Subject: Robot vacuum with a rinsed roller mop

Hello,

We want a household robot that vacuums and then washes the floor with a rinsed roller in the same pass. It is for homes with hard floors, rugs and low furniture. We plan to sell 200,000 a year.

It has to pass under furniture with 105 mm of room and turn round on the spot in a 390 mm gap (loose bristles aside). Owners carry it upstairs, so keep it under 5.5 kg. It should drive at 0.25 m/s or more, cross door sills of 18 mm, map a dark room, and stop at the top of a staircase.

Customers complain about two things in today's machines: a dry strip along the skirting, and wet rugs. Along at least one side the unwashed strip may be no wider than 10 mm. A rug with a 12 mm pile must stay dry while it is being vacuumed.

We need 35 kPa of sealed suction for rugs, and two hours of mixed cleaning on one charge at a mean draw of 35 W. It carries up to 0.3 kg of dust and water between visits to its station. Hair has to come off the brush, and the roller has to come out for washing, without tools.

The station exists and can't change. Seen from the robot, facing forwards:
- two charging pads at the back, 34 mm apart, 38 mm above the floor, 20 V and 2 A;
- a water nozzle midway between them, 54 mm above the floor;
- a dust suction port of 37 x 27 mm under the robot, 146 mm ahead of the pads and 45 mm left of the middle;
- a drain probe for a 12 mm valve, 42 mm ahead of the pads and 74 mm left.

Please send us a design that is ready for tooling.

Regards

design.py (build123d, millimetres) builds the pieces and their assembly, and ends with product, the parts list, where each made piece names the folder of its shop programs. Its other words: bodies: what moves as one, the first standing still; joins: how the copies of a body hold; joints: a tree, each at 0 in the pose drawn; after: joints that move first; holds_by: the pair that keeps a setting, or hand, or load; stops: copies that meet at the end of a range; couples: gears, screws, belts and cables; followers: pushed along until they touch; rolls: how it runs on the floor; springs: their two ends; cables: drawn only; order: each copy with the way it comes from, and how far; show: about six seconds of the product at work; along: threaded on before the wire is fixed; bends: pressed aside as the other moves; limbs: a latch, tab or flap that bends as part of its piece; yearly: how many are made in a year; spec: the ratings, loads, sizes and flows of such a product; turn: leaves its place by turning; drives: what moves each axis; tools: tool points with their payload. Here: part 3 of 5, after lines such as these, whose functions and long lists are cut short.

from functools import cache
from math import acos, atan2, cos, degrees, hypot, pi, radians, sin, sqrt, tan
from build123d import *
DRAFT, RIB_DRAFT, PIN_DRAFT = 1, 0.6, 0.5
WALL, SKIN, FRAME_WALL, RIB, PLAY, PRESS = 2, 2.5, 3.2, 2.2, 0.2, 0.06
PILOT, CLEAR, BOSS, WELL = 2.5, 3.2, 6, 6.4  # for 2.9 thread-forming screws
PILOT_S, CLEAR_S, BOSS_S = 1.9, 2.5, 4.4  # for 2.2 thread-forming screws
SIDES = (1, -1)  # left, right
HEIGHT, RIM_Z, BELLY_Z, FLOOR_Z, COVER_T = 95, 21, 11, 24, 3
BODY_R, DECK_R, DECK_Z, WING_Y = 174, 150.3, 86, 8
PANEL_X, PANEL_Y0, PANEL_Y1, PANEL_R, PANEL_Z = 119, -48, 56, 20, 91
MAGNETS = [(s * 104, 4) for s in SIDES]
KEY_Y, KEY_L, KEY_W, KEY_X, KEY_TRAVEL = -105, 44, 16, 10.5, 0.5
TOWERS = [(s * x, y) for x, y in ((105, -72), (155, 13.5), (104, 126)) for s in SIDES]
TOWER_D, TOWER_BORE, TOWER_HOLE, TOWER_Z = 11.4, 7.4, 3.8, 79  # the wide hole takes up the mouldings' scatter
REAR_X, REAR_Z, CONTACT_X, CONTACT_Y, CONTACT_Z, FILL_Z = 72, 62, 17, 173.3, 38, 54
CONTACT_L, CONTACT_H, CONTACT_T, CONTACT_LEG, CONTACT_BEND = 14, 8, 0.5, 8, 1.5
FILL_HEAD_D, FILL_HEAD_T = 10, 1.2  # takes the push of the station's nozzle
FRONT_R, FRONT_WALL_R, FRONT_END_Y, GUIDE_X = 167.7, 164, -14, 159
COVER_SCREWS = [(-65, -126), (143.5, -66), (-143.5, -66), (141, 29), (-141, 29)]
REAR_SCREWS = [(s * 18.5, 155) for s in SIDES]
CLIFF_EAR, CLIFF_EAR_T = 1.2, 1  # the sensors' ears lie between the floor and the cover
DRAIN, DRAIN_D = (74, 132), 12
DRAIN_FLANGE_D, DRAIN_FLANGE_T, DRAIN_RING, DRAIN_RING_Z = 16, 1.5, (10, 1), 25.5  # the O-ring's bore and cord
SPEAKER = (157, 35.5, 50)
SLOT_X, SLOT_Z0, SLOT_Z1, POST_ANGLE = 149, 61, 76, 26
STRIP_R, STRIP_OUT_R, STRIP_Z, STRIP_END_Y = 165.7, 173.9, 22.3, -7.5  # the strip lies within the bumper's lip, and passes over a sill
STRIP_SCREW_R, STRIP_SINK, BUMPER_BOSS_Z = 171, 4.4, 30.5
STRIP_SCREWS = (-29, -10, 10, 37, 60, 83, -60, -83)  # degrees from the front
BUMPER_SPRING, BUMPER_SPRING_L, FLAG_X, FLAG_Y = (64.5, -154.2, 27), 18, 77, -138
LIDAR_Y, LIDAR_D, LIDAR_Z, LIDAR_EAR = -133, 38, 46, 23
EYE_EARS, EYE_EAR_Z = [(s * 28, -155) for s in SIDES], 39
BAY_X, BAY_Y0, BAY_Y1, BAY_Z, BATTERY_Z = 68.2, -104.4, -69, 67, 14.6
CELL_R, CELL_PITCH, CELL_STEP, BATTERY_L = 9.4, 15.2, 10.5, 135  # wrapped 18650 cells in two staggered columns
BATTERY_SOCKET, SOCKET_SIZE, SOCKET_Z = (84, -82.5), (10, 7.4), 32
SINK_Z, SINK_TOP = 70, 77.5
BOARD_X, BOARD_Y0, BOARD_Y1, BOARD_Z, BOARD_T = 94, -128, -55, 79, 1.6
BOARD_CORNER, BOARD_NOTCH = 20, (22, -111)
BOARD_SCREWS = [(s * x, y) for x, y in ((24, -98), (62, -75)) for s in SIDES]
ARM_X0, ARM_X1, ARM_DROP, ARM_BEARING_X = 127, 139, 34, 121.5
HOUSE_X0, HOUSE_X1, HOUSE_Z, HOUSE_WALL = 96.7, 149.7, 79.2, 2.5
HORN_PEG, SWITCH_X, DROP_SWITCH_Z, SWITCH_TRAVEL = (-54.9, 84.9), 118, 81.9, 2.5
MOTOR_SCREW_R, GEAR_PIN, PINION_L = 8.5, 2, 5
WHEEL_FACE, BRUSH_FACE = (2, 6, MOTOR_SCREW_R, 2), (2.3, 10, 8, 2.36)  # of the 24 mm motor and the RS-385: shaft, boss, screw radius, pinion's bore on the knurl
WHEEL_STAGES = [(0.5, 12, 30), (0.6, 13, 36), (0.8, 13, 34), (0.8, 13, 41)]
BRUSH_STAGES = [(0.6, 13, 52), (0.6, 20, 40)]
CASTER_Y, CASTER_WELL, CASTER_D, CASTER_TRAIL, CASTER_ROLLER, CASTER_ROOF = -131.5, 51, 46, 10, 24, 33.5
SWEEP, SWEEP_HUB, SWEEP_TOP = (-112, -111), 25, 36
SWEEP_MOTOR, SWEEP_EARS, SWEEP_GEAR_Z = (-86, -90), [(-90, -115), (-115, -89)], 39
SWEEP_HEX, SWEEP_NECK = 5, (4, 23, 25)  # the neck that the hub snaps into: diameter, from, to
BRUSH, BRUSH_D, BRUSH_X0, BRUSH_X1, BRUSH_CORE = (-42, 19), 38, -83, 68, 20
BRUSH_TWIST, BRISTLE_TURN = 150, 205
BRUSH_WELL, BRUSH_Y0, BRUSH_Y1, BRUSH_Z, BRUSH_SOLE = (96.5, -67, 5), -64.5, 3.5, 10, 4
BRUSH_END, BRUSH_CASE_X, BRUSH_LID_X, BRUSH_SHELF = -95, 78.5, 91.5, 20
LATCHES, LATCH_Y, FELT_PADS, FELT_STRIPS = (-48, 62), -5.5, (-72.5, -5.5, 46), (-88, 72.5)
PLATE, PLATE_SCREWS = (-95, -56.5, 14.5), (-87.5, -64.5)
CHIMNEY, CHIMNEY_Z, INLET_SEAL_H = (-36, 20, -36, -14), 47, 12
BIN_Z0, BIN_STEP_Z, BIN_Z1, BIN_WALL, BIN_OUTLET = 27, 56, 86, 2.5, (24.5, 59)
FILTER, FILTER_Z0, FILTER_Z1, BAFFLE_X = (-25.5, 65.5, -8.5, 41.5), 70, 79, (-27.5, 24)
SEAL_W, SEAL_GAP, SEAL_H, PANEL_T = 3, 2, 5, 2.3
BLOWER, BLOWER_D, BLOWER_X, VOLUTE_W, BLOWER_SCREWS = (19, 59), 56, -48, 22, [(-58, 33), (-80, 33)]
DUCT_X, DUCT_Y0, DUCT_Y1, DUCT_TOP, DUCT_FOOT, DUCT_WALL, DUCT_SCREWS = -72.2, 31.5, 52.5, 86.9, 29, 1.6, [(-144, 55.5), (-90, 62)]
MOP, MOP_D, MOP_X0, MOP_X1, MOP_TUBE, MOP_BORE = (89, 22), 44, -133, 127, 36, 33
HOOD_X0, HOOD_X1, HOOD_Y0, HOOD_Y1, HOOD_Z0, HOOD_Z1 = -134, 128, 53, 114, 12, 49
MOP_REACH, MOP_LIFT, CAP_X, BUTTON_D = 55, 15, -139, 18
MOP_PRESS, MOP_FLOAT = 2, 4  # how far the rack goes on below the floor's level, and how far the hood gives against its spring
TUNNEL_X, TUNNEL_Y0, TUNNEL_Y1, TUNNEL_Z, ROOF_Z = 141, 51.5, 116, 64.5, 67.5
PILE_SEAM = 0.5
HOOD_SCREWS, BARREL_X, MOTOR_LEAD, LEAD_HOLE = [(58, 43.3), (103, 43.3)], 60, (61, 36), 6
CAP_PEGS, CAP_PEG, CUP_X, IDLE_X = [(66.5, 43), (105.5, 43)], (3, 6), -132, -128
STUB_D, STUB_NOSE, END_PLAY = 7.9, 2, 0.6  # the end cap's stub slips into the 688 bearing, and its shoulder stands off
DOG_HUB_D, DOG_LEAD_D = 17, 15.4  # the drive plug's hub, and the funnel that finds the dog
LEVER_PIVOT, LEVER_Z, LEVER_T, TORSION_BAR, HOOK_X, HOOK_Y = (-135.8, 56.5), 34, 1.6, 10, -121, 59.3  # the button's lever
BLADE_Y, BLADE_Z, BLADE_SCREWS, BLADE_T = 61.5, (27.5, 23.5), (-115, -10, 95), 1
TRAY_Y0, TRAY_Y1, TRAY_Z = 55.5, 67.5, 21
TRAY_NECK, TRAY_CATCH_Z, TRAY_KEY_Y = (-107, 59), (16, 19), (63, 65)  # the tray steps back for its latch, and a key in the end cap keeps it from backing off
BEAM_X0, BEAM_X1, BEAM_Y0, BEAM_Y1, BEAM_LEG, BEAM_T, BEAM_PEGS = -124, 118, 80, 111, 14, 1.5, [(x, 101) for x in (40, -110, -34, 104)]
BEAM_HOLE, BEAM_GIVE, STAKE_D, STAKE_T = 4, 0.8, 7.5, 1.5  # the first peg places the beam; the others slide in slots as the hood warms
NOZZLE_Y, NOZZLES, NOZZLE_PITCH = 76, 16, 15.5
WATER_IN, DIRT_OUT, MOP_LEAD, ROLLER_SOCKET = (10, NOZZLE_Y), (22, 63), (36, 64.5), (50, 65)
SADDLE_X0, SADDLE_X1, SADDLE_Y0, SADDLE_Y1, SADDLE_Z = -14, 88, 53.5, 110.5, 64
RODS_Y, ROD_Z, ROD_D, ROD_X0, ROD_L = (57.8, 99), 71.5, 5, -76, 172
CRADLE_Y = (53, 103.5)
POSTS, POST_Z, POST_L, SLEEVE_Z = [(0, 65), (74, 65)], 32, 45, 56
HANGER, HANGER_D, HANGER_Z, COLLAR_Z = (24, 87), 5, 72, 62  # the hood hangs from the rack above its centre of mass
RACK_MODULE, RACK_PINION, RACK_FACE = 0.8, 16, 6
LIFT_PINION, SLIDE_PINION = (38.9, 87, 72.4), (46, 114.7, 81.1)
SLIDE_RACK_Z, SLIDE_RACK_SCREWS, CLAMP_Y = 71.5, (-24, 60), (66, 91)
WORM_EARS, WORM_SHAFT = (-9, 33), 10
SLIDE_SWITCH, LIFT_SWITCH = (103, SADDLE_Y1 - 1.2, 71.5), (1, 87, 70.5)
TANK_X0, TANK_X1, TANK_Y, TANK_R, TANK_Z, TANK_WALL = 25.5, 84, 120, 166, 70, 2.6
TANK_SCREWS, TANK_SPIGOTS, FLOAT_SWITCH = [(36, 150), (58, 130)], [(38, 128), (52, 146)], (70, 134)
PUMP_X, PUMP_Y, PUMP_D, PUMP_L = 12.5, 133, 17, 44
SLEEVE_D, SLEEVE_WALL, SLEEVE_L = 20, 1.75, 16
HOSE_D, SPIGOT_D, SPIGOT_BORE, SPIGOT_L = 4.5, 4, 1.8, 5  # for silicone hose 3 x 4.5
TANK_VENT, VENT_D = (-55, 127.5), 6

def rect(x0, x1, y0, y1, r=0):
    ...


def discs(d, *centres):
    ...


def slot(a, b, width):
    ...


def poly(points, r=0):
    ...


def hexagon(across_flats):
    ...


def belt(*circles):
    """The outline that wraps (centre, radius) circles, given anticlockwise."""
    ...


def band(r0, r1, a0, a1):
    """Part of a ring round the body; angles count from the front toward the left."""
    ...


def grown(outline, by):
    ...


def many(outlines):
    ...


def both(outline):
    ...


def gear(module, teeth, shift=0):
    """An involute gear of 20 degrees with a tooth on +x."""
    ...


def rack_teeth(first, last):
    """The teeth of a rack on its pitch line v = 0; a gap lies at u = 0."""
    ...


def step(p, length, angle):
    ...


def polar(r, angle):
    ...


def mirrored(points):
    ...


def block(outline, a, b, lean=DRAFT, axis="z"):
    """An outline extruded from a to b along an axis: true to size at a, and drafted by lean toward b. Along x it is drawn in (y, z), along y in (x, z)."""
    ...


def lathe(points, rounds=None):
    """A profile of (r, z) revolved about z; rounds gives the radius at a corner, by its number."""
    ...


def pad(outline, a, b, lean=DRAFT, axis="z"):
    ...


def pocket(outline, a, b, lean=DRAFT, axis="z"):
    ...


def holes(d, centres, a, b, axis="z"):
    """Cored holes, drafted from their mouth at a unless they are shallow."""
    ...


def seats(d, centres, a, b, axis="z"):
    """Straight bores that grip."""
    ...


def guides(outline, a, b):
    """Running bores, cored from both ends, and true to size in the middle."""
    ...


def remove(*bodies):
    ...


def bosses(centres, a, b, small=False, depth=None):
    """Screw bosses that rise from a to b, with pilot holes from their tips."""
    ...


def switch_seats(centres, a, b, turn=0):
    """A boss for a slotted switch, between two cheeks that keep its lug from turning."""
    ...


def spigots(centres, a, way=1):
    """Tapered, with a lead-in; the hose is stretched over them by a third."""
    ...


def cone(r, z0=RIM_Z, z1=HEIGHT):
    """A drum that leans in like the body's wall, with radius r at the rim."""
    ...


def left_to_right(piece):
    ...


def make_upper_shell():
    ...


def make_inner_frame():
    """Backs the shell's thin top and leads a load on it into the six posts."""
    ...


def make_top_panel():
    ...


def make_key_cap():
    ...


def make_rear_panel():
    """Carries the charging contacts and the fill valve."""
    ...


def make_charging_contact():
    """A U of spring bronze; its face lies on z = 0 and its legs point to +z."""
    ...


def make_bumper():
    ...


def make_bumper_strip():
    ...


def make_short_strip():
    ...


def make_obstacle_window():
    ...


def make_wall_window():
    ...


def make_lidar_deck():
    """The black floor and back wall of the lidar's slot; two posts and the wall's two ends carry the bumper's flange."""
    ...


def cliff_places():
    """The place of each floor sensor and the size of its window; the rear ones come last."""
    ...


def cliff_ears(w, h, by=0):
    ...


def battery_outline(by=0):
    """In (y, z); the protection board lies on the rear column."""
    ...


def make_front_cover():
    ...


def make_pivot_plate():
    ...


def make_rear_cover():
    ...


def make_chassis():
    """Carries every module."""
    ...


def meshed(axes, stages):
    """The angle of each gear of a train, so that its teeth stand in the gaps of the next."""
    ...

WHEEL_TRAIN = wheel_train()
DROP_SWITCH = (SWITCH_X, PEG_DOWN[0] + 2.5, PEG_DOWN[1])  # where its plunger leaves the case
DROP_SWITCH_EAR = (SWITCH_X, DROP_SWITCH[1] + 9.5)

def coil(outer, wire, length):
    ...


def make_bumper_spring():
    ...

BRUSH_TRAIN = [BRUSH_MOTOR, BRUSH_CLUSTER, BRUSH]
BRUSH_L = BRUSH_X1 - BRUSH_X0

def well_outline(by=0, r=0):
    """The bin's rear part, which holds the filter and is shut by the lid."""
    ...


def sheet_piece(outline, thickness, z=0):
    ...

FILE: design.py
@cache
def make_filter_seal():
    (x0, x1, y0, y1), w = FILTER, SEAL_W - 0.3
    return sheet_piece(rect(x0 - w, x1 + w, y0 - w, y1 + w, w) - rect(*FILTER), SEAL_H)


@cache
def make_lid_seal():
    plug = -BIN_WALL - SEAL_GAP
    return sheet_piece(well_outline(plug + SEAL_W, SEAL_W) - well_outline(plug), SEAL_H)


@cache
def make_inlet_seal():
    """Glued under the bin; the chimney's rim presses into it over the whole float."""
    return sheet_piece(grown(rect(*CHIMNEY, 3), 5.2) - grown(rect(*CHIMNEY, 3), -1), INLET_SEAL_H)


@cache
def make_blower_seal():
    return sheet_piece(discs(30) - discs(20), 5.5)


def blower_outlet(by=0):
    """In (y, z)."""
    return rect(DUCT_Y0 - by, DUCT_Y1 + by, ROOF_Z + 0.3 - by, DUCT_TOP + 1.3 + by, 1)


@cache
def make_outlet_seal():
    return sheet_piece(blower_outlet() - blower_outlet(-2.5), SEAL_W)


def duct_outlines():
    """The run over the mop's tunnel, round the wheel house, and the shaft down behind the grille."""
    house, shaft, y0, y1 = 0.5 - HOUSE_X0, -153.2, 19.7, 70
    run = poly([(-60, DUCT_Y0), (-60, DUCT_Y1), (-80.5, DUCT_Y1), (-80.5, y1), (-150.5, y1), (-158, DUCT_Y1), (-185, DUCT_Y1), (-185, y0), (shaft, y0), (shaft, 43.6), (house, 43.6), (house, DUCT_Y0)], 3)
    return run, rect(-185, shaft, y0, TUNNEL_Y0 - FRAME_WALL - 0.4, 3)


def duct_form(by):
    with BuildPart() as p:
        for outline, floor in zip(duct_outlines(), (ROOF_Z, DUCT_FOOT)):
            pad(grown(outline, -by) if by else outline, DUCT_TOP, floor + by, RIB_DRAFT)
    return p.part


def duct_bounds():
    """The duct ends open at the blower's seal and at the shell's wall."""
    return cone(BODY_R - SKIN - 0.4) - block(rect(DUCT_X, 200, -200, 200), DUCT_TOP + WALL, RIM_Z, -PIN_DRAFT)


@cache
def make_exhaust_duct():
    """Leads the blower's air to the right grille."""
    with BuildPart() as p:
        add(duct_form(0))
        remove(duct_form(DUCT_WALL))
        add(duct_bounds(), mode=Mode.INTERSECT)
        pad(discs(BOSS_S + 0.4, *DUCT_SCREWS), ROOF_Z + DUCT_WALL, ROOF_Z + 7.5, RIB_DRAFT)
        holes(PILOT_S, DUCT_SCREWS, ROOF_Z, ROOF_Z + 6)
    return p.part


@cache
def make_duct_lid():
    run = duct_outlines()[0]
    with BuildPart() as p:
        pad(run & discs(2 * BODY_R - 2 * SKIN - 3.2) & rect(-185, DUCT_X, 0, 80), DUCT_TOP, DUCT_TOP + 1.5, 0)
        pad(grown(run, -DUCT_WALL - 0.1) - grown(run, -DUCT_WALL - 1.1) & rect(-148, -100, 0, 80), DUCT_TOP, DUCT_TOP - 1, 0)
    return p.part


@cache
def make_muffler():
    """Lines the duct's floor."""
    return sheet_piece(rect(-140, -97, 46, 67.5, 2), 3)


@cache
def make_blower_pad():
    return sheet_piece(slot(*BLOWER_SCREWS, 14) - discs(3.4, *BLOWER_SCREWS), 3)


@cache
def make_battery_pad():
    return sheet_piece(rect(-45, 45, -7, 7, 2), 3)


# ---------------------------------------------------------------- mop
BLADE_PLACES = [(x, BLADE_Y) for x in BLADE_SCREWS], [(-x, BLADE_Y) for x in BLADE_SCREWS]
RACK_R = RACK_MODULE * RACK_PINION / 2
LIFT_PITCH_X, VANE_Z = LIFT_PINION[0] - RACK_R, HANGER_Z - 2.5
TONGUE = (TRAY_Y0 + 2, TRAY_Y1 - 3, TRAY_Z - WALL, TRAY_Z)


def hood_section(by=0):
    with BuildSketch() as s:
        add(poly([(HOOD_Y0 + by, HOOD_Z0), (HOOD_Y1 - by, HOOD_Z0), (HOOD_Y1 - by - 0.4, HOOD_Z1 - by), (HOOD_Y0 + by + 0.4, HOOD_Z1 - by)]))
        fillet(s.vertices().group_by(Axis.Y)[-1], 4 - by)
    return s.sketch


@cache
def hood_form():
    return block(hood_section(), HOOD_X0, HOOD_X1, 0, "x") & block(poly([(HOOD_X0, 40), (HOOD_X1, 40), (HOOD_X1, 111), (HOOD_X1 - 8, 120), (HOOD_X0 + 8, 120), (HOOD_X0, 111)]), HOOD_Z0, HOOD_Z1, 0)


def tray_notch():
    """In the front wall's right end, in (y, z)."""
    return rect(HOOD_Y0 + 1, HOOD_Y0 + WALL + 0.3, TRAY_CATCH_Z[0] - 0.05, TRAY_CATCH_Z[1] + 0.2)

@cache
def make_mop_hood(staked=True):
    roof, sump = HOOD_Z1 - WALL, HOOD_Z0 + 4.5
    with BuildPart() as p:
        add(hood_form())
        pocket(hood_section(WALL), HOOD_X0, HOOD_X1, 0, "x")
        for places, d, bore, end, way in ((HOOD_SCREWS, BOSS_S, PILOT_S, HOOD_X1, -1), (CAP_PEGS, BOSS, CAP_PEG[0] + 0.1, HOOD_X0, 1)):
            pad(many(discs(d, (y, z)) + rect(y - d / 2, y + d / 2, z, roof + 0.5) for y, z in places), end, end + way * 8, 0, "x")
            seats(bore, places, end, end + way * 6.5, "x")
        pad(poly([(HOOK_X - 4, HOOK_Y + 0.25), (HOOK_X - 0.15, HOOK_Y + 0.25), (HOOK_X - 0.8, HOOK_Y + 3), (HOOK_X - 4, HOOK_Y + 3)]), LEVER_Z - 3, roof, -PIN_DRAFT)
        pocket(tray_notch(), HOOD_X0, HOOD_X0 + 9, 0, "x")
        for places, z in zip(BLADE_PLACES, BLADE_Z):
            bosses(places, roof, z + BLADE_T, small=True, depth=14)
        # Seats of the posts, at the foot of the wells that take the saddle's sleeves
        well = SLEEVE_Z - MOP_LIFT
        pad(discs(13, *POSTS), well - WALL, roof, -RIB_DRAFT)
        add(block(discs(8.6, *POSTS), POST_Z - 1.5, well, -RIB_DRAFT) - block(discs(MOP_D + 0.8, MOP), HOOD_X0, HOOD_X1, 0, "x"))
        pocket(discs(9.8, *POSTS), well - 0.3, HOOD_Z1, -RIB_DRAFT)
        seats(ROD_D - PRESS, POSTS, well, POST_Z)
        pocket(discs(ROD_D - PRESS, *POSTS), well - 0.8, well, -30)
        pad(discs(HANGER_D, HANGER), HANGER_Z, HOOD_Z1, -PIN_DRAFT)
        holes(PILOT_S, [HANGER], HANGER_Z, HANGER_Z - 8)
        # The beam's pegs are moulded long, and heat-staked to heads once it is on
        peg, under = BEAM_HOLE - PLAY, roof - BEAM_T
        pad(discs(peg, *BEAM_PEGS), roof, under, 0)
        if staked:
            pad(discs(STAKE_D, *BEAM_PEGS), under, under - STAKE_T, 0)
        else:
            pad(discs(peg, *BEAM_PEGS), under, under - STAKE_T * (STAKE_D / peg) ** 2, PIN_DRAFT)
        # Clean water goes in to the nozzles; dirty water comes up the pipe from the tray
        pad(discs(4.4, DIRT_OUT), sump, roof, -PIN_DRAFT)
        spigots([WATER_IN, DIRT_OUT], HOOD_Z1)
        holes(SPIGOT_BORE, [WATER_IN], roof, HOOD_Z1 + SPIGOT_L)
        guides(discs(SPIGOT_BORE, DIRT_OUT), sump, HOOD_Z1 + SPIGOT_L)
        holes(LEAD_HOLE, [MOP_LEAD], roof, HOOD_Z1)
    return p.part


@cache
def make_hood_beam():
    """A steel angle under the roof: the hood hangs on one hanger, and would sag without it."""
    top = HOOD_Z1 - WALL
    with BuildPart() as p:
        section = rect(0, BEAM_Y1, 0, top, 2 * BEAM_T) - rect(0, BEAM_Y1 - BEAM_T, 0, top - BEAM_T, BEAM_T)
        pad(section & rect(BEAM_Y0, 120, top - BEAM_LEG, 60), BEAM_X0, BEAM_X1, 0, "x")
        holes(BEAM_HOLE, BEAM_PEGS[:1], top, top - BEAM_T)
        pocket(many(slot((x - BEAM_GIVE, y), (x + BEAM_GIVE, y), BEAM_HOLE) for x, y in BEAM_PEGS[1:]), top, top - BEAM_T, 0)
    return p.part


def end_plate(by=0):
    """The outline of the hood's two ends."""
    return (hood_section(by) & rect(40, 130, HOOD_Z0 + by, 60)) + discs(36 - 2 * by, MOP)


@cache
def make_motor_mount():
    """The hood's left end, with the barrel that holds the motor inside the roller."""
    outer = HOOD_X1 + SKIN
    with BuildPart() as p:
        pad(end_plate() & rect(40, 108.3, 0, 60), HOOD_X1, outer, 0, "x")
        pad(discs(30.4, MOP), HOOD_X1, BARREL_X, 0.5, "x")
        pocket(discs(26.5, MOP), outer, BARREL_X + WALL, 0.5, "x")
        holes(8 - PRESS, [MOP], BARREL_X, BARREL_X + WALL, "x")
        holes(2.7, [step(MOP, s * MOTOR_SCREW_R, 0) for s in SIDES], BARREL_X, BARREL_X + WALL, "x")
        holes(CLEAR_S, HOOD_SCREWS, HOOD_X1, outer, "x")
        holes(LEAD_HOLE, [MOTOR_LEAD], HOOD_X1, outer, "x")
        pocket(grown(rect(*TONGUE), 0.15), HOOD_X1, outer, 0, "x")
    return p.part


@cache
def make_motor_cap():
    """About z; sealed into the barrel, with a grommet for the lead."""
    with BuildPart() as p:
        add(lathe([(0, 6), (9.5, 6), (14.2, 1), (14.2, 0), (13.18, 0), (13.15, -2.4), (12.8, -3), (11.7, -3), (11.6, 0.4), (8.7, 3.5), (0, 3.5)]))
        holes(LEAD_HOLE, [(0, 0)], 3.5, 6)
    return p.part


LEVER_X = LEVER_PIVOT[0] - LEVER_T / 2


def lever_anchors():
    """Where the ends of the torsion bar are welded to the cap, in (y, z)."""
    y, top, foot = LEVER_PIVOT[1], LEVER_Z + TORSION_BAR, LEVER_Z - TORSION_BAR
    return rect(y - LEVER_T / 2, y + 5, top, top + 2), rect(y - 1.25, y + LEVER_T / 2, foot - 5, foot)


def barb_window():
    """The mould reaches the hook's barb through here; in (y, z)."""
    return rect(HOOK_Y - 0.15, HOOK_Y + 1.8, LEVER_Z - 2.2, LEVER_Z + 2.2)


@cache
def make_end_cap():
    """The hood's right end: it sits on two pegs, and its stub carries the roller's bearing. Behind the button, half a cup carries the stub."""
    inside, cup = CAP_X + WALL, (CUP_X, CUP_X + 1.8)
    shoulder, nose = IDLE_X + 2 - END_PLAY, IDLE_X + 7
    with BuildPart() as p:
        pad(end_plate(), HOOD_X0, CAP_X, DRAFT, "x")
        pocket(end_plate(WALL) - discs(5.4, *CAP_PEGS), HOOD_X0, inside, 0, "x")
        pocket(poly([(CAP_X - 1, 104), (HOOD_X0 + 0.01, 111), (HOOD_X0 + 0.01, 120), (CAP_X - 1, 120)]), 0, 60, 0)
        pad(discs(CAP_PEG[0], *CAP_PEGS), HOOD_X0, HOOD_X0 + CAP_PEG[1], PIN_DRAFT, "x")
        pad(end_plate(1) & (rect(50, 62, LEVER_Z + TORSION_BAR, 60) + rect(50, 58, 0, LEVER_Z - TORSION_BAR)), inside, LEVER_X, 0, "x")  # lands for the lever
        pad(rect(TRAY_KEY_Y[1], TRAY_KEY_Y[1] + 1.7, HOOD_Z0 + 1, TRAY_Z), inside, HOOD_X0, 0, "x")
        pocket(rect(TRAY_KEY_Y[0] - 0.3, TRAY_KEY_Y[1] + 0.1, HOOD_Z0 - 1, TRAY_Z + 1), HOOD_X0, inside, 0, "x")
        pad(discs(BUTTON_D + 4.4, MOP) & rect(MOP[0], 120, 0, 60), inside, cup[1], DRAFT, "x")
        pad(discs(BUTTON_D - 0.4, MOP), cup[0], cup[1], 0, "x")
        pocket(discs(BUTTON_D, MOP), CAP_X, cup[0], DRAFT, "x")
        pad(discs(10.4, MOP), cup[1], shoulder, DRAFT, "x")
        pad(discs(STUB_D, MOP), shoulder, nose, PIN_DRAFT, "x")
        pad(discs(STUB_D - 2 * (nose - shoulder) * tan(radians(PIN_DRAFT)), MOP), nose, nose + STUB_NOSE, 30, "x")
        holes(4.4, [MOP], cup[0], nose, "x")
    return p.part


@cache
def make_cap_button():
    """A bell crank on a torsion bar: the button swings its hook off the hood's catch. All but the button is."""
    (_, y), z, face = LEVER_PIVOT, LEVER_Z, LEVER_X + LEVER_T
    hook = [(face, HOOK_Y - 1.8), (HOOK_X + 2.6, HOOK_Y - 1.63), (HOOK_X + 2.6, HOOK_Y - 0.4), (HOOK_X + 0.5, HOOK_Y + 0.9), (HOOK_X - 0.2, HOOK_Y + 0.9), (HOOK_X, HOOK_Y), (face, HOOK_Y - 0.15)]
    with BuildPart() as p:
        pad(discs(BUTTON_D - 0.8, MOP), LEVER_X, CAP_X, DRAFT, "x")
        chamfer(p.edges().group_by(Axis.X)[0], 0.3)
        pad(slot((y + 8, z - 0.5), MOP, 8) + rect(y, y + 8, z - 4, z + 3.5) + rect(y - LEVER_T / 2, y + LEVER_T / 2, z - TORSION_BAR, z + TORSION_BAR), LEVER_X, face, 0, "x")
        pad(many(lever_anchors()), LEVER_X, HOOD_X0 - 0.05, 0, "x")
        add(block(poly(hook), z - 3, z + 3, 0) & block(rect(HOOK_Y - 3, HOOK_Y + 3, z - 2.2, z + 2.2), face, HOOK_X + 3, PIN_DRAFT, "x"))
        pocket(barb_window(), LEVER_X, face, 0, "x")
    return p.part


MOP_L = MOP_X1 - MOP_X0


@cache
def make_roller_tube():
    return sheet_piece(discs(MOP_TUBE) - discs(MOP_BORE), MOP_L)


@cache
def make_roller_pile():
    """Microfibre wrapped round the tube, with one seam."""
    with BuildPart() as p:
        pad(band(MOP_TUBE / 2, MOP_D / 2, PILE_SEAM / 2, 360 - PILE_SEAM / 2), 0, MOP_L, 0)
    return p.part


def plug(length, hub):
    r = MOP_BORE / 2
    with BuildPart() as p:
        add(lathe([(0, 0), (r - 0.4, 0), (r, 0.4), (r, 3), (r - 0.15, length), (r - 2, length), (r - 2.2, 2), (hub / 2 + 0.2, 2), (hub / 2, length), (0, length)]))
    return p.part


@cache
def make_idle_plug():
    with BuildPart() as p:
        add(plug(7, 20.4))
        seats(16 - PRESS, [(0, 0)], 7, 2)
        pocket(discs(16 - PRESS), 4.8, 7, -3)  # lead-in
        pocket(discs(13.5), 2, 0, 6)
    return p.part


@cache
def make_drive_plug():
    with BuildPart() as p:
        add(plug(9, DOG_HUB_D))
        pocket(hexagon(10.3), 9, 0, 0.5)
        pocket(discs(DOG_LEAD_D), 9, 6, 45)
    return p.part


@cache
def make_roller_bush():
    """Pressed into the tube's driven end; it runs on the barrel."""
    r = MOP_BORE / 2 + PRESS / 2
    with BuildPart() as p:
        add(lathe([(15.3, -5), (r - 0.3, -5), (r, -4.4), (r, 0), (MOP_TUBE / 2, 0), (MOP_TUBE / 2, 0.8), (15.7, 0.8), (15.3, 0.2)]))
    return p.part


def d_bore(d):
    return discs(d) & rect(-d, d / 2 - 0.5, -d, d)


@cache
def make_drive_dog():
    with BuildPart() as p:
        pad(hexagon(10), 0, 8, 0)
        pocket(d_bore(4.04), 0, 8, 0)
    return p.part


NOZZLE_X = [(MOP_X0 + MOP_X1) / 2 + (k - (NOZZLES - 1) / 2) * NOZZLE_PITCH for k in range(NOZZLES)]


@cache
def make_nozzle_bar():
    """A gutter welded under the hood's roof."""
    top, outline = HOOD_Z1 - WALL, rect(NOZZLE_X[0] - 3, NOZZLE_X[-1] + 3, NOZZLE_Y - 3.2, NOZZLE_Y + 3.2, 2)
    with BuildPart() as p:
        pad(outline, top, top - 4.4)
        pocket(grown(outline, -1.6), top, top - 2.8)
        holes(1, [(x, NOZZLE_Y) for x in NOZZLE_X], top - 2.8, top - 4.4)
    return p.part


def scraper_holes():
    """Screws, clearances for the other blade's bosses and the pipe, and drains, about the blade's middle."""
    return [(x, 0, CLEAR_S) for x in BLADE_SCREWS] + [(-x, 0, 5.2) for x in BLADE_SCREWS] + [(s * x, y, 5.2) for s in SIDES for x, y in ((DIRT_OUT[0], DIRT_OUT[1] - BLADE_Y), (40, 0), (58, 0), (76, 0))]


SCRAPER = (-125, 125, -4.2, 7.4)


@cache
def make_scraper():
    """One of the two blades that wring the pile, by 1.8 and 1.2."""
    with BuildPart() as p:
        pad(rect(*SCRAPER, 1), 0, BLADE_T, 0)
        for d in (CLEAR_S, 5.2):
            holes(d, [(x, y) for x, y, size in scraper_holes() if size == d], 0, BLADE_T)
    return p.part


@cache
def make_drip_tray():
    """Its lip lies on the pile. A tongue carries its left end and the latch its right; it swings out downward."""
    x0, x1, (neck_x, neck_y), floor = HOOD_X0 + 0.3, HOOD_X1 - 0.3, TRAY_NECK, HOOD_Z0 + 3
    outline = lambda by: poly([(x0 + by, neck_y + by), (neck_x + by, neck_y + by), (neck_x + by, TRAY_Y0 + by), (x1 - by, TRAY_Y0 + by), (x1 - by, TRAY_Y1 - by), (x0 + by, TRAY_Y1 - by)], 1.2 - by / 2)
    y0, y1, z0, z1 = TONGUE
    with BuildPart() as p:
        pad(outline(0), TRAY_Z, HOOD_Z0 + 1.5)
        pad(rect(x1 - 1, HOOD_X1 + 2.2, y0, y1), z1, z0, 0)
        pad(rect(HOOD_X0 - 2.5, x0 + 1, *TRAY_KEY_Y), TRAY_Z, HOOD_Z0 + 1.5, PIN_DRAFT)
        pocket(outline(1.5), TRAY_Z, floor)
        pocket(poly([(TRAY_Y1 - 1.7, TRAY_Z - 2.4), (TRAY_Y1 - 0.5, TRAY_Z), (TRAY_Y1 - 1.7, TRAY_Z)]), x0 + 2, x1 - 2, 0, "x")
        # Two combs with gaps of 1 strain the water before the pipe
        pad(many(rect(DIRT_OUT[0] + s * 3.2, DIRT_OUT[0] + s * 4.6, y, y + 1.6) for s in SIDES for y in [TRAY_Y0 + 2.6 + k * 2.6 for k in range(3)]), floor, TRAY_Z - 2.4, PIN_DRAFT)
        # Underside: a panel with a finger notch, and the fins that keep carpet off the roller
        pad(rect(neck_x + 0.5, -65, TRAY_Y0 + 1, TRAY_Y1 - 2, 0.8), HOOD_Z0 + 1.5, HOOD_Z0, 0)
        pad(rect(MOP_X0 + 12.8, neck_x + 2, TRAY_Y0 + 0.2, neck_y + 1.5), HOOD_Z0 + 1.5, HOOD_Z0, 0)  # guards the latch's leaf
        pocket(rect(-83, -76, 58.5, 63), HOOD_Z0, HOOD_Z0 + 1.2, 0)
        pad(many(rect(x - 0.5, x + 0.5, 59, TRAY_Y1 - 0.4) for x in range(-60, 101, 20)), HOOD_Z0 + 1.5, HOOD_Z0 - 0.3, 0)
        pad(rect(-64, HOOD_X1 - 2, TRAY_Y0 + 0.5, TRAY_Y0 + 1.7), HOOD_Z0 + 1.5, HOOD_Z0, 0)
    return p.part


@cache
def make_tray_latch():
    """A leaf welded to the tray."""
    (neck_x, neck_y), (z0, z1), x0, under = TRAY_NECK, TRAY_CATCH_Z, MOP_X0, HOOD_Z0 + 1.3
    with BuildPart() as p:
        pad(rect(x0, x0 + 12, under - 2.2, under, 0.6), TRAY_Y0, TRAY_Y0 + 9.5, PIN_DRAFT, "y")
        pad(rect(x0, neck_x - 1.8, under + 0.5, TRAY_Z - 1) + rect(x0, x0 + 8, under - 1, under + 1), TRAY_Y0, TRAY_Y0 + 1.6, 0, "y")
        add(block(rect(neck_x - 6, neck_x - 1.8, under + 0.5, TRAY_Z - 1), TRAY_Y0 + 1.6, neck_y + 1, PIN_DRAFT, "y") - block(rect(x0, 0, neck_y, 70), TRAY_Z, HOOD_Z0))
        pad(poly([(TRAY_Y0, z0), (TRAY_Y0 - 1.2, z0), (TRAY_Y0 - 1.2, z0 + 0.6), (TRAY_Y0, z1)]), x0 + 1, x0 + 7, 0, "x")
        pad(rect(neck_x - 5.5, neck_x - 2.5, z0 - 0.5, z1), TRAY_Y0, TRAY_Y0 - 0.35, 0, "y")  # bears on the hood's wall
    return p.part


def worm_ears(pinion_at):
    return [(pinion_at[0] + x, pinion_at[1] - WORM_SHAFT) for x in WORM_EARS]


@cache
def make_saddle():
    """Rides on the rods, guides the hood's posts and carries both gear motors."""
    top, (hx, hy), rib, rod_y, (px, py, _) = SADDLE_Z + 2.2, HANGER, ROD_Z + 3, RODS_Y[1], SLIDE_PINION
    with BuildPart() as p:
        pad(rect(SADDLE_X0, SADDLE_X1, SADDLE_Y0, SADDLE_Y1, 2), SADDLE_Z, top, 0)
        # Ribs along and across; the one under the slide's pinion bears on the rear rod
        along = [rect(SADDLE_X0 + 1, SADDLE_X1 - 1, y - 1, y + 1) for y in (69.3, rod_y - 4.6, SADDLE_Y1 - 1.2)]
        ends = [rect(end + way * 0.3, end + way * 2.3, RODS_Y[0] + 3.5, SADDLE_Y1 - 1.5) for end, way in ((SADDLE_X0, 1), (SADDLE_X1, -1))]
        pad(many(along + ends + [rect(px - 1.5, px + 1.5, rod_y - 4.6, SADDLE_Y1 - 1.2)]), top, rib, RIB_DRAFT)
        pocket(discs(ROD_D + PLAY, (rod_y, ROD_Z)) + poly([(rod_y - 2.6, ROD_Z), (rod_y + 2.6, ROD_Z), (rod_y + 2.65, rib), (rod_y - 2.65, rib)]), px - 2, px + 2, 0, "x")
        for end, way in ((SADDLE_X0, 1), (SADDLE_X1, -1)):
            pad(many(rect(end, end + way * 4, y - 4.3, y + 4.3) for y in RODS_Y), top, ROD_Z + 4.6, RIB_DRAFT)
            seats(ROD_D + PLAY, [(y, ROD_Z) for y in RODS_Y], end, end + way * 4, "x")
        for end in (SLEEVE_Z, POST_Z + POST_L):
            pad(discs(9.2, *POSTS), SADDLE_Z, end, RIB_DRAFT)
        guides(discs(ROD_D + 0.12, POSTS[0]) + Pos(*POSTS[1]) * slot((-0.3, 0), (0.3, 0), ROD_D + 0.12), SLEEVE_Z, POST_Z + POST_L)
        for at in (LIFT_PINION, SLIDE_PINION):
            bosses(worm_ears(at), top, at[2] - 1, small=True, depth=6)
        # The flag that breaks the home switch's beam, and the seats of the lift's switch and the roller's socket
        flag = SLIDE_SWITCH[1]
        pad(rect(SADDLE_X1 - 2, SADDLE_X1 + 6.5, flag - 0.8, flag + 0.8), ROOF_Z + 2.5, ROOF_Z + 5.5, DRAFT)
        switch_seats([LIFT_SWITCH[:2]], top, LIFT_SWITCH[2], 90)
        pad(Pos(*ROLLER_SOCKET) * (rect(-1.4, 15.4, -4.4, 4) - grown(rect(0, 14, -3, 3), -PRESS / 2)), top, top + 2.8, 0)
        pocket(Pos(*ROLLER_SOCKET) * rect(-2, 1, -2.3, 2.3), top + 2.8, top + 1.1, 0)
        # Two ribs back the rack's collar, two cheeks guide its spine, and its vane lands on the pad between the ribs
        pad(many(rect(hx - 7, hx - 4.1, hy + s * 1.2, hy + s * 3.4) for s in SIDES), top, HANGER_Z + MOP_LIFT - 5, PIN_DRAFT)
        pad(rect(hx - 7, hx - 4.6, hy - 1.5, hy + 1.5), top, VANE_Z - MOP_PRESS, 0)
        pad(many(rect(hx + 4.4, LIFT_PITCH_X - 1.2, hy + s * 3.3, hy + s * 5.1) for s in SIDES), top, HANGER_Z + 2, PIN_DRAFT)
        pocket(discs(8.8, HANGER) + rect(hx, LIFT_PINION[0] + 6, hy - 3.3, hy + 3.3) + discs(7, WATER_IN, DIRT_OUT) + slot(MOP_LEAD, step(MOP_LEAD, 6, 0), LEAD_HOLE), SADDLE_Z, top, 0)
    return p.part


@cache
def make_lift_rack():
    """Its collar slides on the hood's hanger, between the washer and the spring. Drawn in (x, z) about the hanger's axis."""
    pitch, foot, z = LIFT_PITCH_X - HANGER[0], HOOD_Z1 + MOP_FLOAT, LIFT_PINION[2]
    root, top = pitch - 1.25 * RACK_MODULE, z + 5
    teeth = [(pitch + v, z + u) for u, v in rack_teeth(-7, 2)]
    with BuildPart() as p:
        pad(poly([(4, foot), (root, foot), *teeth, (root, top), (4, top), (4, HANGER_Z), (0, HANGER_Z), (0, COLLAR_Z), (4, COLLAR_Z)]), -RACK_FACE / 2, RACK_FACE / 2, 0, "y")
        pad(discs(8.4), COLLAR_Z, HANGER_Z, 0)
        pad(rect(-14.5, 0, VANE_Z, HANGER_Z), -0.9, 0.9, 0, "y")  # vane of the lift's switch
        pocket(discs(HANGER_D + 0.5), COLLAR_Z, HANGER_Z, PIN_DRAFT)
    return p.part


FLOAT_SPRING = (7.2, 0.5, COLLAR_Z - HOOD_Z1)  # outside, wire, fitted length


@cache
def make_float_spring():
    return coil(*FLOAT_SPRING)


@cache
def make_slide_rack():
    """Drawn about the pitch point at home."""
    base, root = SLIDE_RACK_Z + RACK_R - SLIDE_PINION[2], -1.25 * RACK_MODULE
    x0, x1 = [x - SLIDE_PINION[0] for x in SLIDE_RACK_SCREWS]
    with BuildPart() as p:
        pad(poly([(x0 - 3.5, base), (x1 + 3.5, base), (x1 + 3.5, root), *rack_teeth(-25, 3)[::-1], (x0 - 3.5, root)]), -RACK_FACE / 2, RACK_FACE / 2, 0, "y")
        holes(CLEAR_S, [(x0, 0), (x1, 0)], base, root)
    return p.part


@cache
def make_rack_pinion():
    with BuildPart() as p:
        pad(gear(RACK_MODULE, RACK_PINION), -2.5, 2.5, 0)
        pocket(d_bore(3.04), -2.5, 2.5, 0)
    return p.part


@cache
def make_slide_rod():
    return sheet_piece(discs(ROD_D), ROD_L)


@cache
def make_rod_clamp():
    return sheet_piece(rect(-4.4, 4.4, *CRADLE_Y, 1.5) - discs(CLEAR_S, *[(0, y) for y in CLAMP_Y]), WALL)


# ---------------------------------------------------------------- water
def tank_outline(by=0):
    with BuildSketch() as s:
        add(rect(TANK_X0 + by, TANK_X1 - by, TANK_Y + by, 200) & discs(2 * (TANK_R - by)))
        fillet(s.vertices(), 4.5 - by)
    return s.sketch


def tank():
    with BuildPart() as p:
        pad(tank_outline(), TANK_Z, FLOOR_Z, RIB_DRAFT)
        pocket(tank_outline(TANK_WALL), TANK_Z, FLOOR_Z + TANK_WALL, RIB_DRAFT)
        pad(discs(BOSS + 0.4, *TANK_SCREWS), FLOOR_Z + TANK_WALL, FLOOR_Z + 10)
        holes(PILOT, TANK_SCREWS, FLOOR_Z, FLOOR_Z + 8)
    return p.part


def tank_lid():
    with BuildPart() as p:
        pad(tank_outline(), TANK_Z, TANK_Z + WALL, 0)
        pad(tank_outline(TANK_WALL + 0.1) - tank_outline(TANK_WALL + 1.4), TANK_Z, TANK_Z - 2, 0)
        spigots(TANK_SPIGOTS, TANK_Z + WALL)
        spigots(TANK_SPIGOTS[:1], TANK_Z, -1)  # for the dip hose, or against splashes
        guides(discs(SPIGOT_BORE, *TANK_SPIGOTS), TANK_Z - SPIGOT_L, TANK_Z + WALL + SPIGOT_L)
        holes(8 - PRESS, [FLOAT_SWITCH], TANK_Z, TANK_Z + WALL)
    return p.part


@cache
def make_dirty_box():
    with BuildPart() as p:
        add(tank())
        holes(DRAIN_D - PRESS, [DRAIN], FLOOR_Z, FLOOR_Z + TANK_WALL)
        pocket(discs(DRAIN_D - PRESS, DRAIN), FLOOR_Z + 0.6, FLOOR_Z, -25)  # leads the O-ring in
    return p.part


@cache
def make_dirty_box_lid():
    return tank_lid()


@cache
def make_clean_tank():
    return left_to_right(tank())


@cache
def make_clean_tank_lid():
    with BuildPart() as p:
        add(left_to_right(tank_lid()))
        holes(VENT_D - PRESS, [TANK_VENT], TANK_Z, TANK_Z + WALL)
    return p.part


@cache
def make_pump_sleeve():
    return sheet_piece(discs(SLEEVE_D) - discs(SLEEVE_D - 2 * SLEEVE_WALL), SLEEVE_L)


# ---------------------------------------------------------------- main board
def board_outline():
    x, c, (nx, ny) = BOARD_X, BOARD_CORNER, BOARD_NOTCH
    half = [(nx, ny), (nx, BOARD_Y0), (x - c, BOARD_Y0), (x, BOARD_Y0 + c), (x, BOARD_Y1)]
    return half + [(-px, py) for px, py in half[::-1]]


@cache
def make_heat_spreader():
    """Stands on its fins on the battery's bay, and spreads the drivers' heat into the air inside the body."""
    x, y0, y1, base = BOARD_X - 2, BAY_Y0 + 0.4, BOARD_Y1 - 1, SINK_TOP - 3
    outline = poly([(-x + 14, y0), (x - 14, y0), (x, y0 + 5), (x, y1), (-x, y1), (-x, y0 + 5)], 2)
    fins = [fx for fx in range(-90, 91, 6) if all(abs(fx - sx) > 5 for sx, _ in BOARD_SCREWS)]
    with BuildPart() as p:
        pad(outline, SINK_TOP, base, 2)
        pad(many(rect(fx - 1.4, fx + 1.4, y0 + (6 if abs(fx) > x - 16 else 1), y1 - 1, 1) for fx in fins), base, SINK_Z, 2)
        pocket(discs(BOSS + 0.8, *BOARD_SCREWS), SINK_TOP, base, 2)
    return p.part


@cache
def make_thermal_pad():
    return sheet_piece(rect(-BOARD_X + 4, BOARD_X - 4, -93, BOARD_Y1 - 3, 2) - discs(BOSS + 0.8, *BOARD_SCREWS[2:]), BOARD_Z - SINK_TOP)


@cache
def make_main_board():
    return sheet_piece(poly(board_outline(), 1.5) - discs(CLEAR, *BOARD_SCREWS), BOARD_T)


# ---------------------------------------------------------------- bought parts
@cache
def screw(d, length, head, high, point=0.8):
    tip = [(d / 10, -length), (d / 2, -length + point * d)] if point else [(d / 2 - 0.3, -length), (d / 2, -length + 0.3)]
    with BuildPart() as p:
        add(lathe([(0, -length), *tip, (d / 2, 0), (head / 2, 0), (head / 2, high * 0.55), (head / 3, high), (0, high)]))
        pocket(rect(-head / 4, head / 4, -0.25, 0.25) + rect(-0.25, 0.25, -head / 4, head / 4), high, high * 0.45, 0)
    return p.part


@cache
def countersunk_screw(d, length, head, sink):
    """About the top of its head, which lies flush in its countersink."""
    with BuildPart() as p:
        add(lathe([(0, -length), (d / 10, -length), (d / 2, -length + 0.8 * d), (d / 2, (d - sink) / 2), (head / 2, (head - sink) / 2), (head / 2, 0), (0, 0)]))
        pocket(rect(-head / 4, head / 4, -0.25, 0.25) + rect(-0.25, 0.25, -head / 4, head / 4), 0, -0.8, 0)
    return p.part


@cache
def dowel(d, length):
    c = d / 10
    return lathe([(0, 0), (d / 2 - c, 0), (d / 2, c), (d / 2, length - c), (d / 2 - c, length), (0, length)])


@cache
def bearing_rings(bore, outside, race, shield):
    inner = sheet_piece(discs(race) - discs(bore), 5)
    return inner, lathe([(shield / 2, 0), (outside / 2, 0), (outside / 2, 5), (shield / 2, 5), (shield / 2, 4.7), (race / 2 + 0.05, 4.7), (race / 2 + 0.05, 0.3), (shield / 2, 0.3)])


def e_clip():
    return sheet_piece(discs(7) - discs(3.2) - rect(-1.35, 1.35, 0, 4), 0.6)


@cache
def can_motor(d, length, shaft, face):
    """Case and armature of a brushed motor; its face lies on z = 0. The shaft is knurled for the pinion, and bare at the back, where the press backs it."""
    spindle, boss, screw_r = face[0] / 2, face[1] / 2, face[2]
    bore, knurl, r = spindle + 0.03, face[3] / 2 + 0.01, d / 2 - 3.9
    with BuildPart() as case:
        add(lathe([(bore, 1.5), (boss, 1.5), (boss, 0), (d / 2, 0), (d / 2, -length + 4), (d / 2 - 2, -length + 4), (d / 2 - 2, -length), (bore, -length), (bore, -length + 5), (d / 2 - 3.5, -length + 5), (d / 2 - 3.5, -4), (bore, -4)]))
        holes(2.5, [(s * screw_r, 0) for s in SIDES], 0, -3)
    return case.part, lathe([(0, shaft), (knurl, shaft), (knurl, shaft - PINION_L), (spindle, shaft - PINION_L), (spindle, -4.1), (r, -4.1), (r, -length + 5.1), (spindle, -length + 5.1), (spindle, -length), (0, -length)])


def roller_motor():
    with BuildPart() as case:
        add(lathe([(2.03, 0), (12.5, 0), (12.5, -26), (12.2, -26), (12.2, -60), (0, -60), (0, -14), (5.1, -14), (5.1, -9.9), (2.03, -9.9)]))
        seats(2.5, [(s * MOTOR_SCREW_R, 0) for s in SIDES], 0, -4.5)
    with BuildPart() as output:
        add(lathe([(0, 4.5), (2, 4.5), (2, -10), (5, -10), (5, -13.9), (0, -13.9)]))
        pad(d_bore(4), 4.5, 13, 0)
    return case.part, output.part


def worm_motor():
    """About the pinion's middle, with the output along +y."""
    y = -WORM_SHAFT
    with BuildPart() as case:
        pad(rect(-6, 12, y - 6, y + 6, 1), -6, 6, 0)
        pad(discs(12, (y, 0)) & rect(-30, 0, -5, 5), 12, 29, 0, "x")
        pad(slot(*[(x, y) for x in WORM_EARS], 5) - discs(CLEAR_S, *[(x, y) for x in WORM_EARS]), -1, 0.5, 0)
        pocket(discs(3.06), 0, y - 4, 0, "y")
        pocket(discs(9.2), y - 2.1, y + 2.1, 0, "y")
    with BuildPart() as output:
        pad(discs(3), y - 3.9, -3, 0, "y")
        pad(discs(9), y - 2, y + 2, 0, "y")
        pad(d_bore(3), -3, 2.5, 0, "y")
    return case.part, output.part


def side_brush_motor():
    z = SWEEP_GEAR_Z
    with BuildPart() as case:
        pad(belt((SWEEP, 9), (SWEEP_MOTOR, 13)), z, z + 11, 0)
        pad(discs(24.4, SWEEP_MOTOR), z, RIM_Z, 0)
        pad(slot(*SWEEP_EARS, 7) - discs(CLEAR, *SWEEP_EARS), z, z + 2, 0)
        pocket(discs(6.06, SWEEP), z, z + 10, 0)
        pocket(discs(15, SWEEP), z + 2.9, z + 7.1, 0)
    with BuildPart() as output:
        neck, z0, z1 = SWEEP_NECK
        add(lathe([(0, 20), (1.6, 20), (SWEEP_HEX / 2, z0 - 0.6), (SWEEP_HEX / 2, z0), (neck / 2, z0), (neck / 2, z1), (0, z1)]))
        pad(hexagon(SWEEP_HEX), z1, SWEEP_TOP, 0)
        pad(discs(6), SWEEP_TOP, z + 9.9, 0)
        pad(discs(14.6), z + 3, z + 7, 0)
    return case.part, output.part


def lidar():
    """Base with the motor, ranging head, and the cover that it looks through."""
    r, z = LIDAR_D / 2, SLOT_Z0 + 1
    with BuildPart() as base:
        add(lathe([(0, LIDAR_Z), (r, LIDAR_Z), (r, z), (3.03, z), (3.03, z - 4), (12.2, z - 4), (12.2, z - 10.2), (0, z - 10.2)]))
        pad(slot((-LIDAR_EAR, 0), (LIDAR_EAR, 0), 6) - discs(CLEAR_S, (-LIDAR_EAR, 0), (LIDAR_EAR, 0)), LIDAR_Z, LIDAR_Z + 1.5, 0)
    with BuildPart() as head:
        add(lathe([(0, z - 10.1), (12, z - 10.1), (12, z - 4.1), (3, z - 4.1), (3, z + 0.5), (15, z + 0.5), (15, z + 13), (0, z + 13)]))
        pocket(discs(7, (-5, z + 7), (5, z + 7)), -16, -10, 0, "y")
    return base.part, head.part, lathe([(r - 1.2, z), (r, z), (r, z + 16), (0, z + 16), (0, z + 14.5), (r - 1.2, z + 14.5)])


def blower():
    (y, z), x, r = BLOWER, BLOWER_X, BLOWER_D / 2
    with BuildPart() as case:
        pad(discs(BLOWER_D, BLOWER) + rect(y, DUCT_Y0 + 2, z + 11, z + r) + blower_outlet(), x, x - VOLUTE_W, 0, "x")
        pad(discs(30, BLOWER), x - VOLUTE_W, x - 42, 0, "x")
        pad(slot(*BLOWER_SCREWS, 11), FLOOR_Z + 3, z - 10, 0)
        pocket(discs(BLOWER_D - 4, BLOWER) + rect(y, DUCT_Y0 + 4, z + 13, z + r - 2), x - 2, x - 20, 0, "x")
        pocket(blower_outlet(-2.5), x - 2, x - VOLUTE_W, 0, "x")
        pocket(Pos(*BIN_OUTLET) * (discs(20) - both(rect(2.9, 4.1, -11, 11))), x, x - 2, 0, "x")  # two bars keep a finger out of the inlet
        pocket(discs(4.06, BLOWER), x - 20, x - 40, 0, "x")
        pocket(discs(14.6, BLOWER), x - 23.9, x - 38.1, 0, "x")
        seats(PILOT, BLOWER_SCREWS, FLOOR_Z + 3, FLOOR_Z + 11)
    with BuildPart() as impeller:
        add(lathe([(0, -8), (3, -10), (6, -16.5), (22, -17.5), (22, -19), (2, -19), (2, -24), (7, -24), (7, -38), (2, -38), (2, -39.9), (0, -39.9)]))
        with PolarLocations(0, 9):
            pad(slot((10, 0), (17, 12), 1), -18, -5, 0)
    return case.part, impeller.part


def obstacle_module():
    with BuildPart() as p:
        pad(rect(-24, 24, -161.5, -153.5, 1), EYE_EAR_Z, 56, 0)
        pad(slot(*EYE_EARS, 5) - discs(CLEAR_S, *EYE_EARS), EYE_EAR_Z, EYE_EAR_Z + 1.5, 0)
        pad(discs(7, (-17, 49), (0, 49), (17, 49)), -161.5, -162.5, 0, "y")
    return p.part


def wall_sensor():
    with BuildPart() as p:
        pad(rect(-10, 10, -170, -157) & discs(2 * FRONT_WALL_R - 0.6), 44, 57, RIB_DRAFT)
    return p.part

def cliff_sensor(w, h):
    with BuildPart() as p:
        pad(rect(-w / 2, w / 2, -h / 2, h / 2, 1), RIM_Z, 33, 0)
        pad(cliff_ears(w, h), RIM_Z, RIM_Z + CLIFF_EAR_T, 0)
        pad(both(rect(0.5, w / 2 - 1.2, 1.1 - h / 2, h / 2 - 1.1, 0.8)), RIM_Z, RIM_Z - 1.8, 0)
    return p.part


def beam_switch():
    """About its screw; the flag enters from -y."""
    with BuildPart() as p:
        pad(rect(-4.8, 4.8, -13, -3) - rect(-1.8, 1.8, -14, -7.5), -3, 5, 0)
        pad(rect(-3, 3, -4, 3, 1) - discs(CLEAR_S), 0, 1.5, 0)
    return p.part


def drop_switch():
    """Case and plunger; the plunger points to -y, and stands out as long as the wheel is on the floor."""
    seat, ear = DROP_SWITCH_Z - DROP_SWITCH[2], DROP_SWITCH_EAR[1] - DROP_SWITCH[1]
    with BuildPart() as case:
        pad(rect(-5, 5, 0, 6.3), -3, seat + 1.5, 0)
        pad(rect(-2.8, 2.8, 5, ear + 2.8, 1) - discs(CLEAR_S, (0, ear)), seat, seat + 1.5, 0)
        pocket(rect(-1.05, 1.05, 0, 2) + rect(-1.6, 1.6, 2, 3 + SWITCH_TRAVEL), -1.55, 1.55, 0)
    with BuildPart() as plunger:
        pad(rect(-1, 1, -3, 2) + rect(-1.5, 1.5, 2, 3), -1.5, 1.5, 0)
    return case.part, plunger.part


def key_switch():
    with BuildPart() as case:
        pad(rect(-3, 3, -3, 3), 0, 3.5, 0)
        remove(lathe([(0, 2 - KEY_TRAVEL), (2.3, 2 - KEY_TRAVEL), (2.3, 2.8), (1.8, 2.8), (1.8, 3.5), (0, 3.5)]))
    return case.part, lathe([(0, 2), (2.25, 2), (2.25, 2.8), (1.75, 2.8), (1.75, 5), (0, 5)])


def power_switch():
    with BuildPart() as p:
        pad(rect(-6, 6, -3, 3), -8, 0, 0)
        pad(rect(-3, 0, -1.5, 1.5), 0, 1.1, 0)
        pad(both(rect(5, 8, -3, 3)), 0, 0.8, 0)  # ears that bear on the shell
    return p.part


def speaker():
    with BuildPart() as p:
        pad(rect(-8, 8, FLOOR_Z - SPEAKER[2], 0) + discs(25), -3, 3, 0, "x")
        pocket(discs(20), 3, 2, 0, "x")
    return p.part


def battery():
    """Eight cells, two in line, shrink-wrapped with their protection board."""
    with BuildPart() as p:
        pad(battery_outline(), -BATTERY_L / 2, BATTERY_L / 2, 0, "x")
    return p.part


def battery_connector():
    """The panel socket, about the underside of its panel, and the battery's plug in it; Micro-Fit 3.0, 2 x 3."""
    w, h = SOCKET_SIZE
    with BuildPart() as socket:
        pad(rect(-w / 2, w / 2, -h / 2, h / 2), -3, 14, 0)
        pad(rect(-w / 2 - 2, w / 2 + 2, -h / 2, h / 2), WALL, WALL + 1.5, 0)
        pad(both(poly([(w / 2, -2.5), (w / 2 + 0.5, 0), (w / 2, 0)])), -2, 2, 0, "y")  # latches under the panel, which take the plug's push
        pocket(rect(-4.3, 4.3, -2.8, 2.8), -3, 4, 0)
    with BuildPart() as plug:
        pad(rect(-4.82, 4.82, -3.42, 3.42), -10, -3, 0)
        pad(rect(-4.31, 4.31, -2.81, 2.81), -3, 4, 0)
    return socket.part, plug.part


def dust_filter():
    x0, x1, y0, y1 = FILTER
    with BuildPart() as p:
        pad(rect(*FILTER), FILTER_Z0, FILTER_Z1, 0)
        for shift, a, b in ((3, FILTER_Z0, FILTER_Z1 - 0.6), (5, FILTER_Z1, FILTER_Z0 + 0.6)):
            pocket(many(rect(x0 + u, x0 + u + 1.4, y0 + 2, y1 - 2) for u in range(shift, 88, 4)), a, b, 0)
    return p.part


def pump():
    with BuildPart() as p:
        pad(discs(PUMP_D), 0, PUMP_L, 0)
        pad(discs(SPIGOT_D, (0, -4), (0, 4)) - discs(SPIGOT_BORE, (0, -4), (0, 4)), PUMP_L, PUMP_L + SPIGOT_L, 0)
    return p.part


def level_switch():
    """About the underside of its flange."""
    return lathe([(0, -28), (3.2, -28), (4, -27.2), (4, 0), (5, 0), (5, 1), (3.2, 1), (3.2, 2), (0, 2)])


def drain_valve():
    """Its flange takes the push of the station's probe, and its groove the O-ring."""
    r, flange, under, groove = DRAIN_D / 2, DRAIN_FLANGE_D / 2, FLOOR_Z - DRAIN_FLANGE_T, DRAIN_RING[0] / 2 + 0.2
    low, high = DRAIN_RING_Z - 0.65, DRAIN_RING_Z + 0.65
    return lathe([(3.5, 17), (r, 17), (r, under), (flange, under), (flange, FLOOR_Z), (r, FLOOR_Z), (r, low), (groove, low), (groove, high), (r, high), (r, 27.4), (r - 0.6, 28), (4, 28), (4, 36), (0, 36), (0, 18), (3.5, 18)])


def o_ring(bore, cord):
    with BuildPart() as p:
        Torus((bore + cord) / 2, cord / 2)
    return p.part


def fill_valve():
    head, spigot, bore = FILL_HEAD_D / 2, SPIGOT_D / 2, SPIGOT_BORE / 2
    return lathe([(2, 0), (head, 0), (head, FILL_HEAD_T), (4, FILL_HEAD_T), (4, 10), (spigot, 10), (spigot, 15), (bore, 15), (bore, 3), (2, 3)])


def roller_socket():
    with BuildPart() as p:
        pad(rect(0, 14, -3, 3), 0, 7, 0)
        pocket(discs(4.6, (0, 3.5)), 0, 3, 0, "x")
    return p.part


def cable_boot():
    """Seals the roller motor's lead in its hole, and turns it toward +x."""
    r = LEAD_HOLE / 2 + 0.3
    with BuildPart() as p:
        add(lathe([(1.3, -3.5), (3.3, -3.5), (3.7, -2.5), (r, -2.5), (r, 0), (4, 0), (4, 2.6), (3, 3.6), (0, 3.6), (0, 3), (1.3, 3)]))
        pocket(discs(2.56, (0, 1.6)), 0, 5, 0, "x")
    return p.part


def bristle_row():
    with BuildPart() as p:
        add(Solid.extrude_linear_with_rotation((Pos(0, 0, 2.9) * band(BRUSH_CORE / 2, BRUSH_D / 2, 81, 99)).face(), (0, 0, 2.9), (0, 0, BRUSH_L - 5.8), BRUSH_TWIST))
    return p.part


# ---------------------------------------------------------------- places
UP, DOWN, LEFT, RIGHT, BACK, AHEAD = (0, 0, 1), (0, 0, -1), (1, 0, 0), (-1, 0, 0), (0, 1, 0), (0, -1, 0)


def across(x, at, way=1, angle=0):
    """Lays a piece's z along the robot's x, at (y, z), turned by angle."""
    return Plane((x, *at), x_dir=(0, cos(radians(angle)), sin(radians(angle))), z_dir=(way, 0, 0)).location


def from_above(points, z):
    return [Pos(*p, z) for p in points]


def from_below(points, z):
    return [Pos(*p, z) * Rot(180, 0, 0) for p in points]


def felt_places():
    slope = degrees(atan2(2, BRUSH_Y1 + 8))
    return [Pos(x, -4.5, BRUSH_SOLE + 3.5 * tan(radians(slope))) * Rot(180 + slope, 0, 0) for x in FELT_PADS]


if __name__ == "__main__":
    long_screw, short_screw = screw(2.9, 9.5, 5.5, 2.4), screw(2.2, 6.5, 4.2, 1.8)
    motor_screw, ring_in, ring_out = screw(2.5, 4, 5, 2.1, 0), *bearing_rings(10, 19, 12.9, 16.1)
    wheel_case, wheel_rotor = can_motor(24.4, 27, 11.7, WHEEL_FACE)
    brush_case, brush_rotor = can_motor(27.7, 38, 12.7, BRUSH_FACE)
    (worm_case, worm_output), (sweep_case, sweep_output), (roller_case, roller_output) = worm_motor(), side_brush_motor(), roller_motor()
    (lidar_base, lidar_head, lidar_cover), (blower_case, impeller) = lidar(), blower()
    magnet, water_pump = lathe([(0, 0), (2.85, 0), (3, 0.2), (3, 1.8), (2.85, 2), (0, 2)]), pump()
    beam, (drop, drop_plunger), (key, key_plunger), probe = beam_switch(), drop_switch(), key_switch(), level_switch()
    cliffs, (battery_socket, battery_plug) = [at * cliff_sensor(*size) for at, size in cliff_places()], battery_connector()
    keys, drop_switches = from_above([(s * KEY_X, KEY_Y) for s in SIDES], BOARD_Z + BOARD_T), from_above(mirrored([DROP_SWITCH[:2]]), DROP_SWITCH[2])
    wheel_turns, brush_turns = meshed(WHEEL_TRAIN, WHEEL_STAGES), meshed(BRUSH_TRAIN, BRUSH_STAGES)
    gear_in, gear_out, brush_in, brush_out = ARM_X0 + WALL + 0.3, ARM_X1 - 0.3, BRUSH_CASE_X + WALL + 0.3, BRUSH_LID_X - 0.3
    brush_at, caster_at, sweep_at = across(BRUSH_X0, BRUSH), Pos(0, CASTER_Y), Pos(*SWEEP)
    caster_axle = (CASTER_Y + CASTER_TRAIL, CASTER_ROLLER / 2)
    pumps = [Pos(s * PUMP_X, PUMP_Y, FLOOR_Z) for s in SIDES]
    clamp_x = (ROD_X0 + 1.35, ROD_X0 + ROD_L - 1.35)
    assembly = Compound(children=[
        make_chassis(),  # Chassis-1
        make_upper_shell(),  # Upper shell-1
        make_inner_frame(),  # Inner frame-1
        make_top_panel(),  # Top panel-1
        make_key_cap(),  # Key cap-1
        make_rear_panel(),  # Rear panel-1
        *[Pos(s * CONTACT_X, CONTACT_Y + CONTACT_T, CONTACT_Z) * Rot(90, 0, 0) * make_charging_contact() for s in SIDES],  # Charging contact
        *[Pos(*p, z) * magnet for z in (PANEL_Z - 2, PANEL_Z) for p in MAGNETS],  # Magnet
        *[at * long_screw for at in from_below(TOWERS, TOWER_Z - WALL)],  # Shell screw
        make_front_cover(),  # Front cover-1
        make_rear_cover(),  # Rear cover-1
        *[at * long_screw for at in from_below(COVER_SCREWS + REAR_SCREWS, RIM_Z - WALL)],  # Cover screw
        make_pivot_plate(),  # Pivot plate-1
        *[at * short_screw for at in from_below([(x, 10) for x in PLATE_SCREWS], RIM_Z - WALL)],  # Plate screw
        make_bumper(),  # Bumper-1
        make_bumper_strip(),  # Bumper strip-1
        make_short_strip(),  # Short strip-1
        *[at * countersunk_screw(2.2, 6.5, 3.8, STRIP_SINK) for at in from_below([polar(STRIP_SCREW_R, a) for a in STRIP_SCREWS], STRIP_Z - WALL)],  # Strip screw
        *[Pos(s * BUMPER_SPRING[0], *BUMPER_SPRING[1:]) * Rot(-90, 0, 0) * make_bumper_spring() for s in SIDES],  # Bumper spring
        make_obstacle_window(),  # Obstacle window-1
        make_wall_window(),  # Wall window-1
        make_lidar_deck(),  # Lidar deck-1
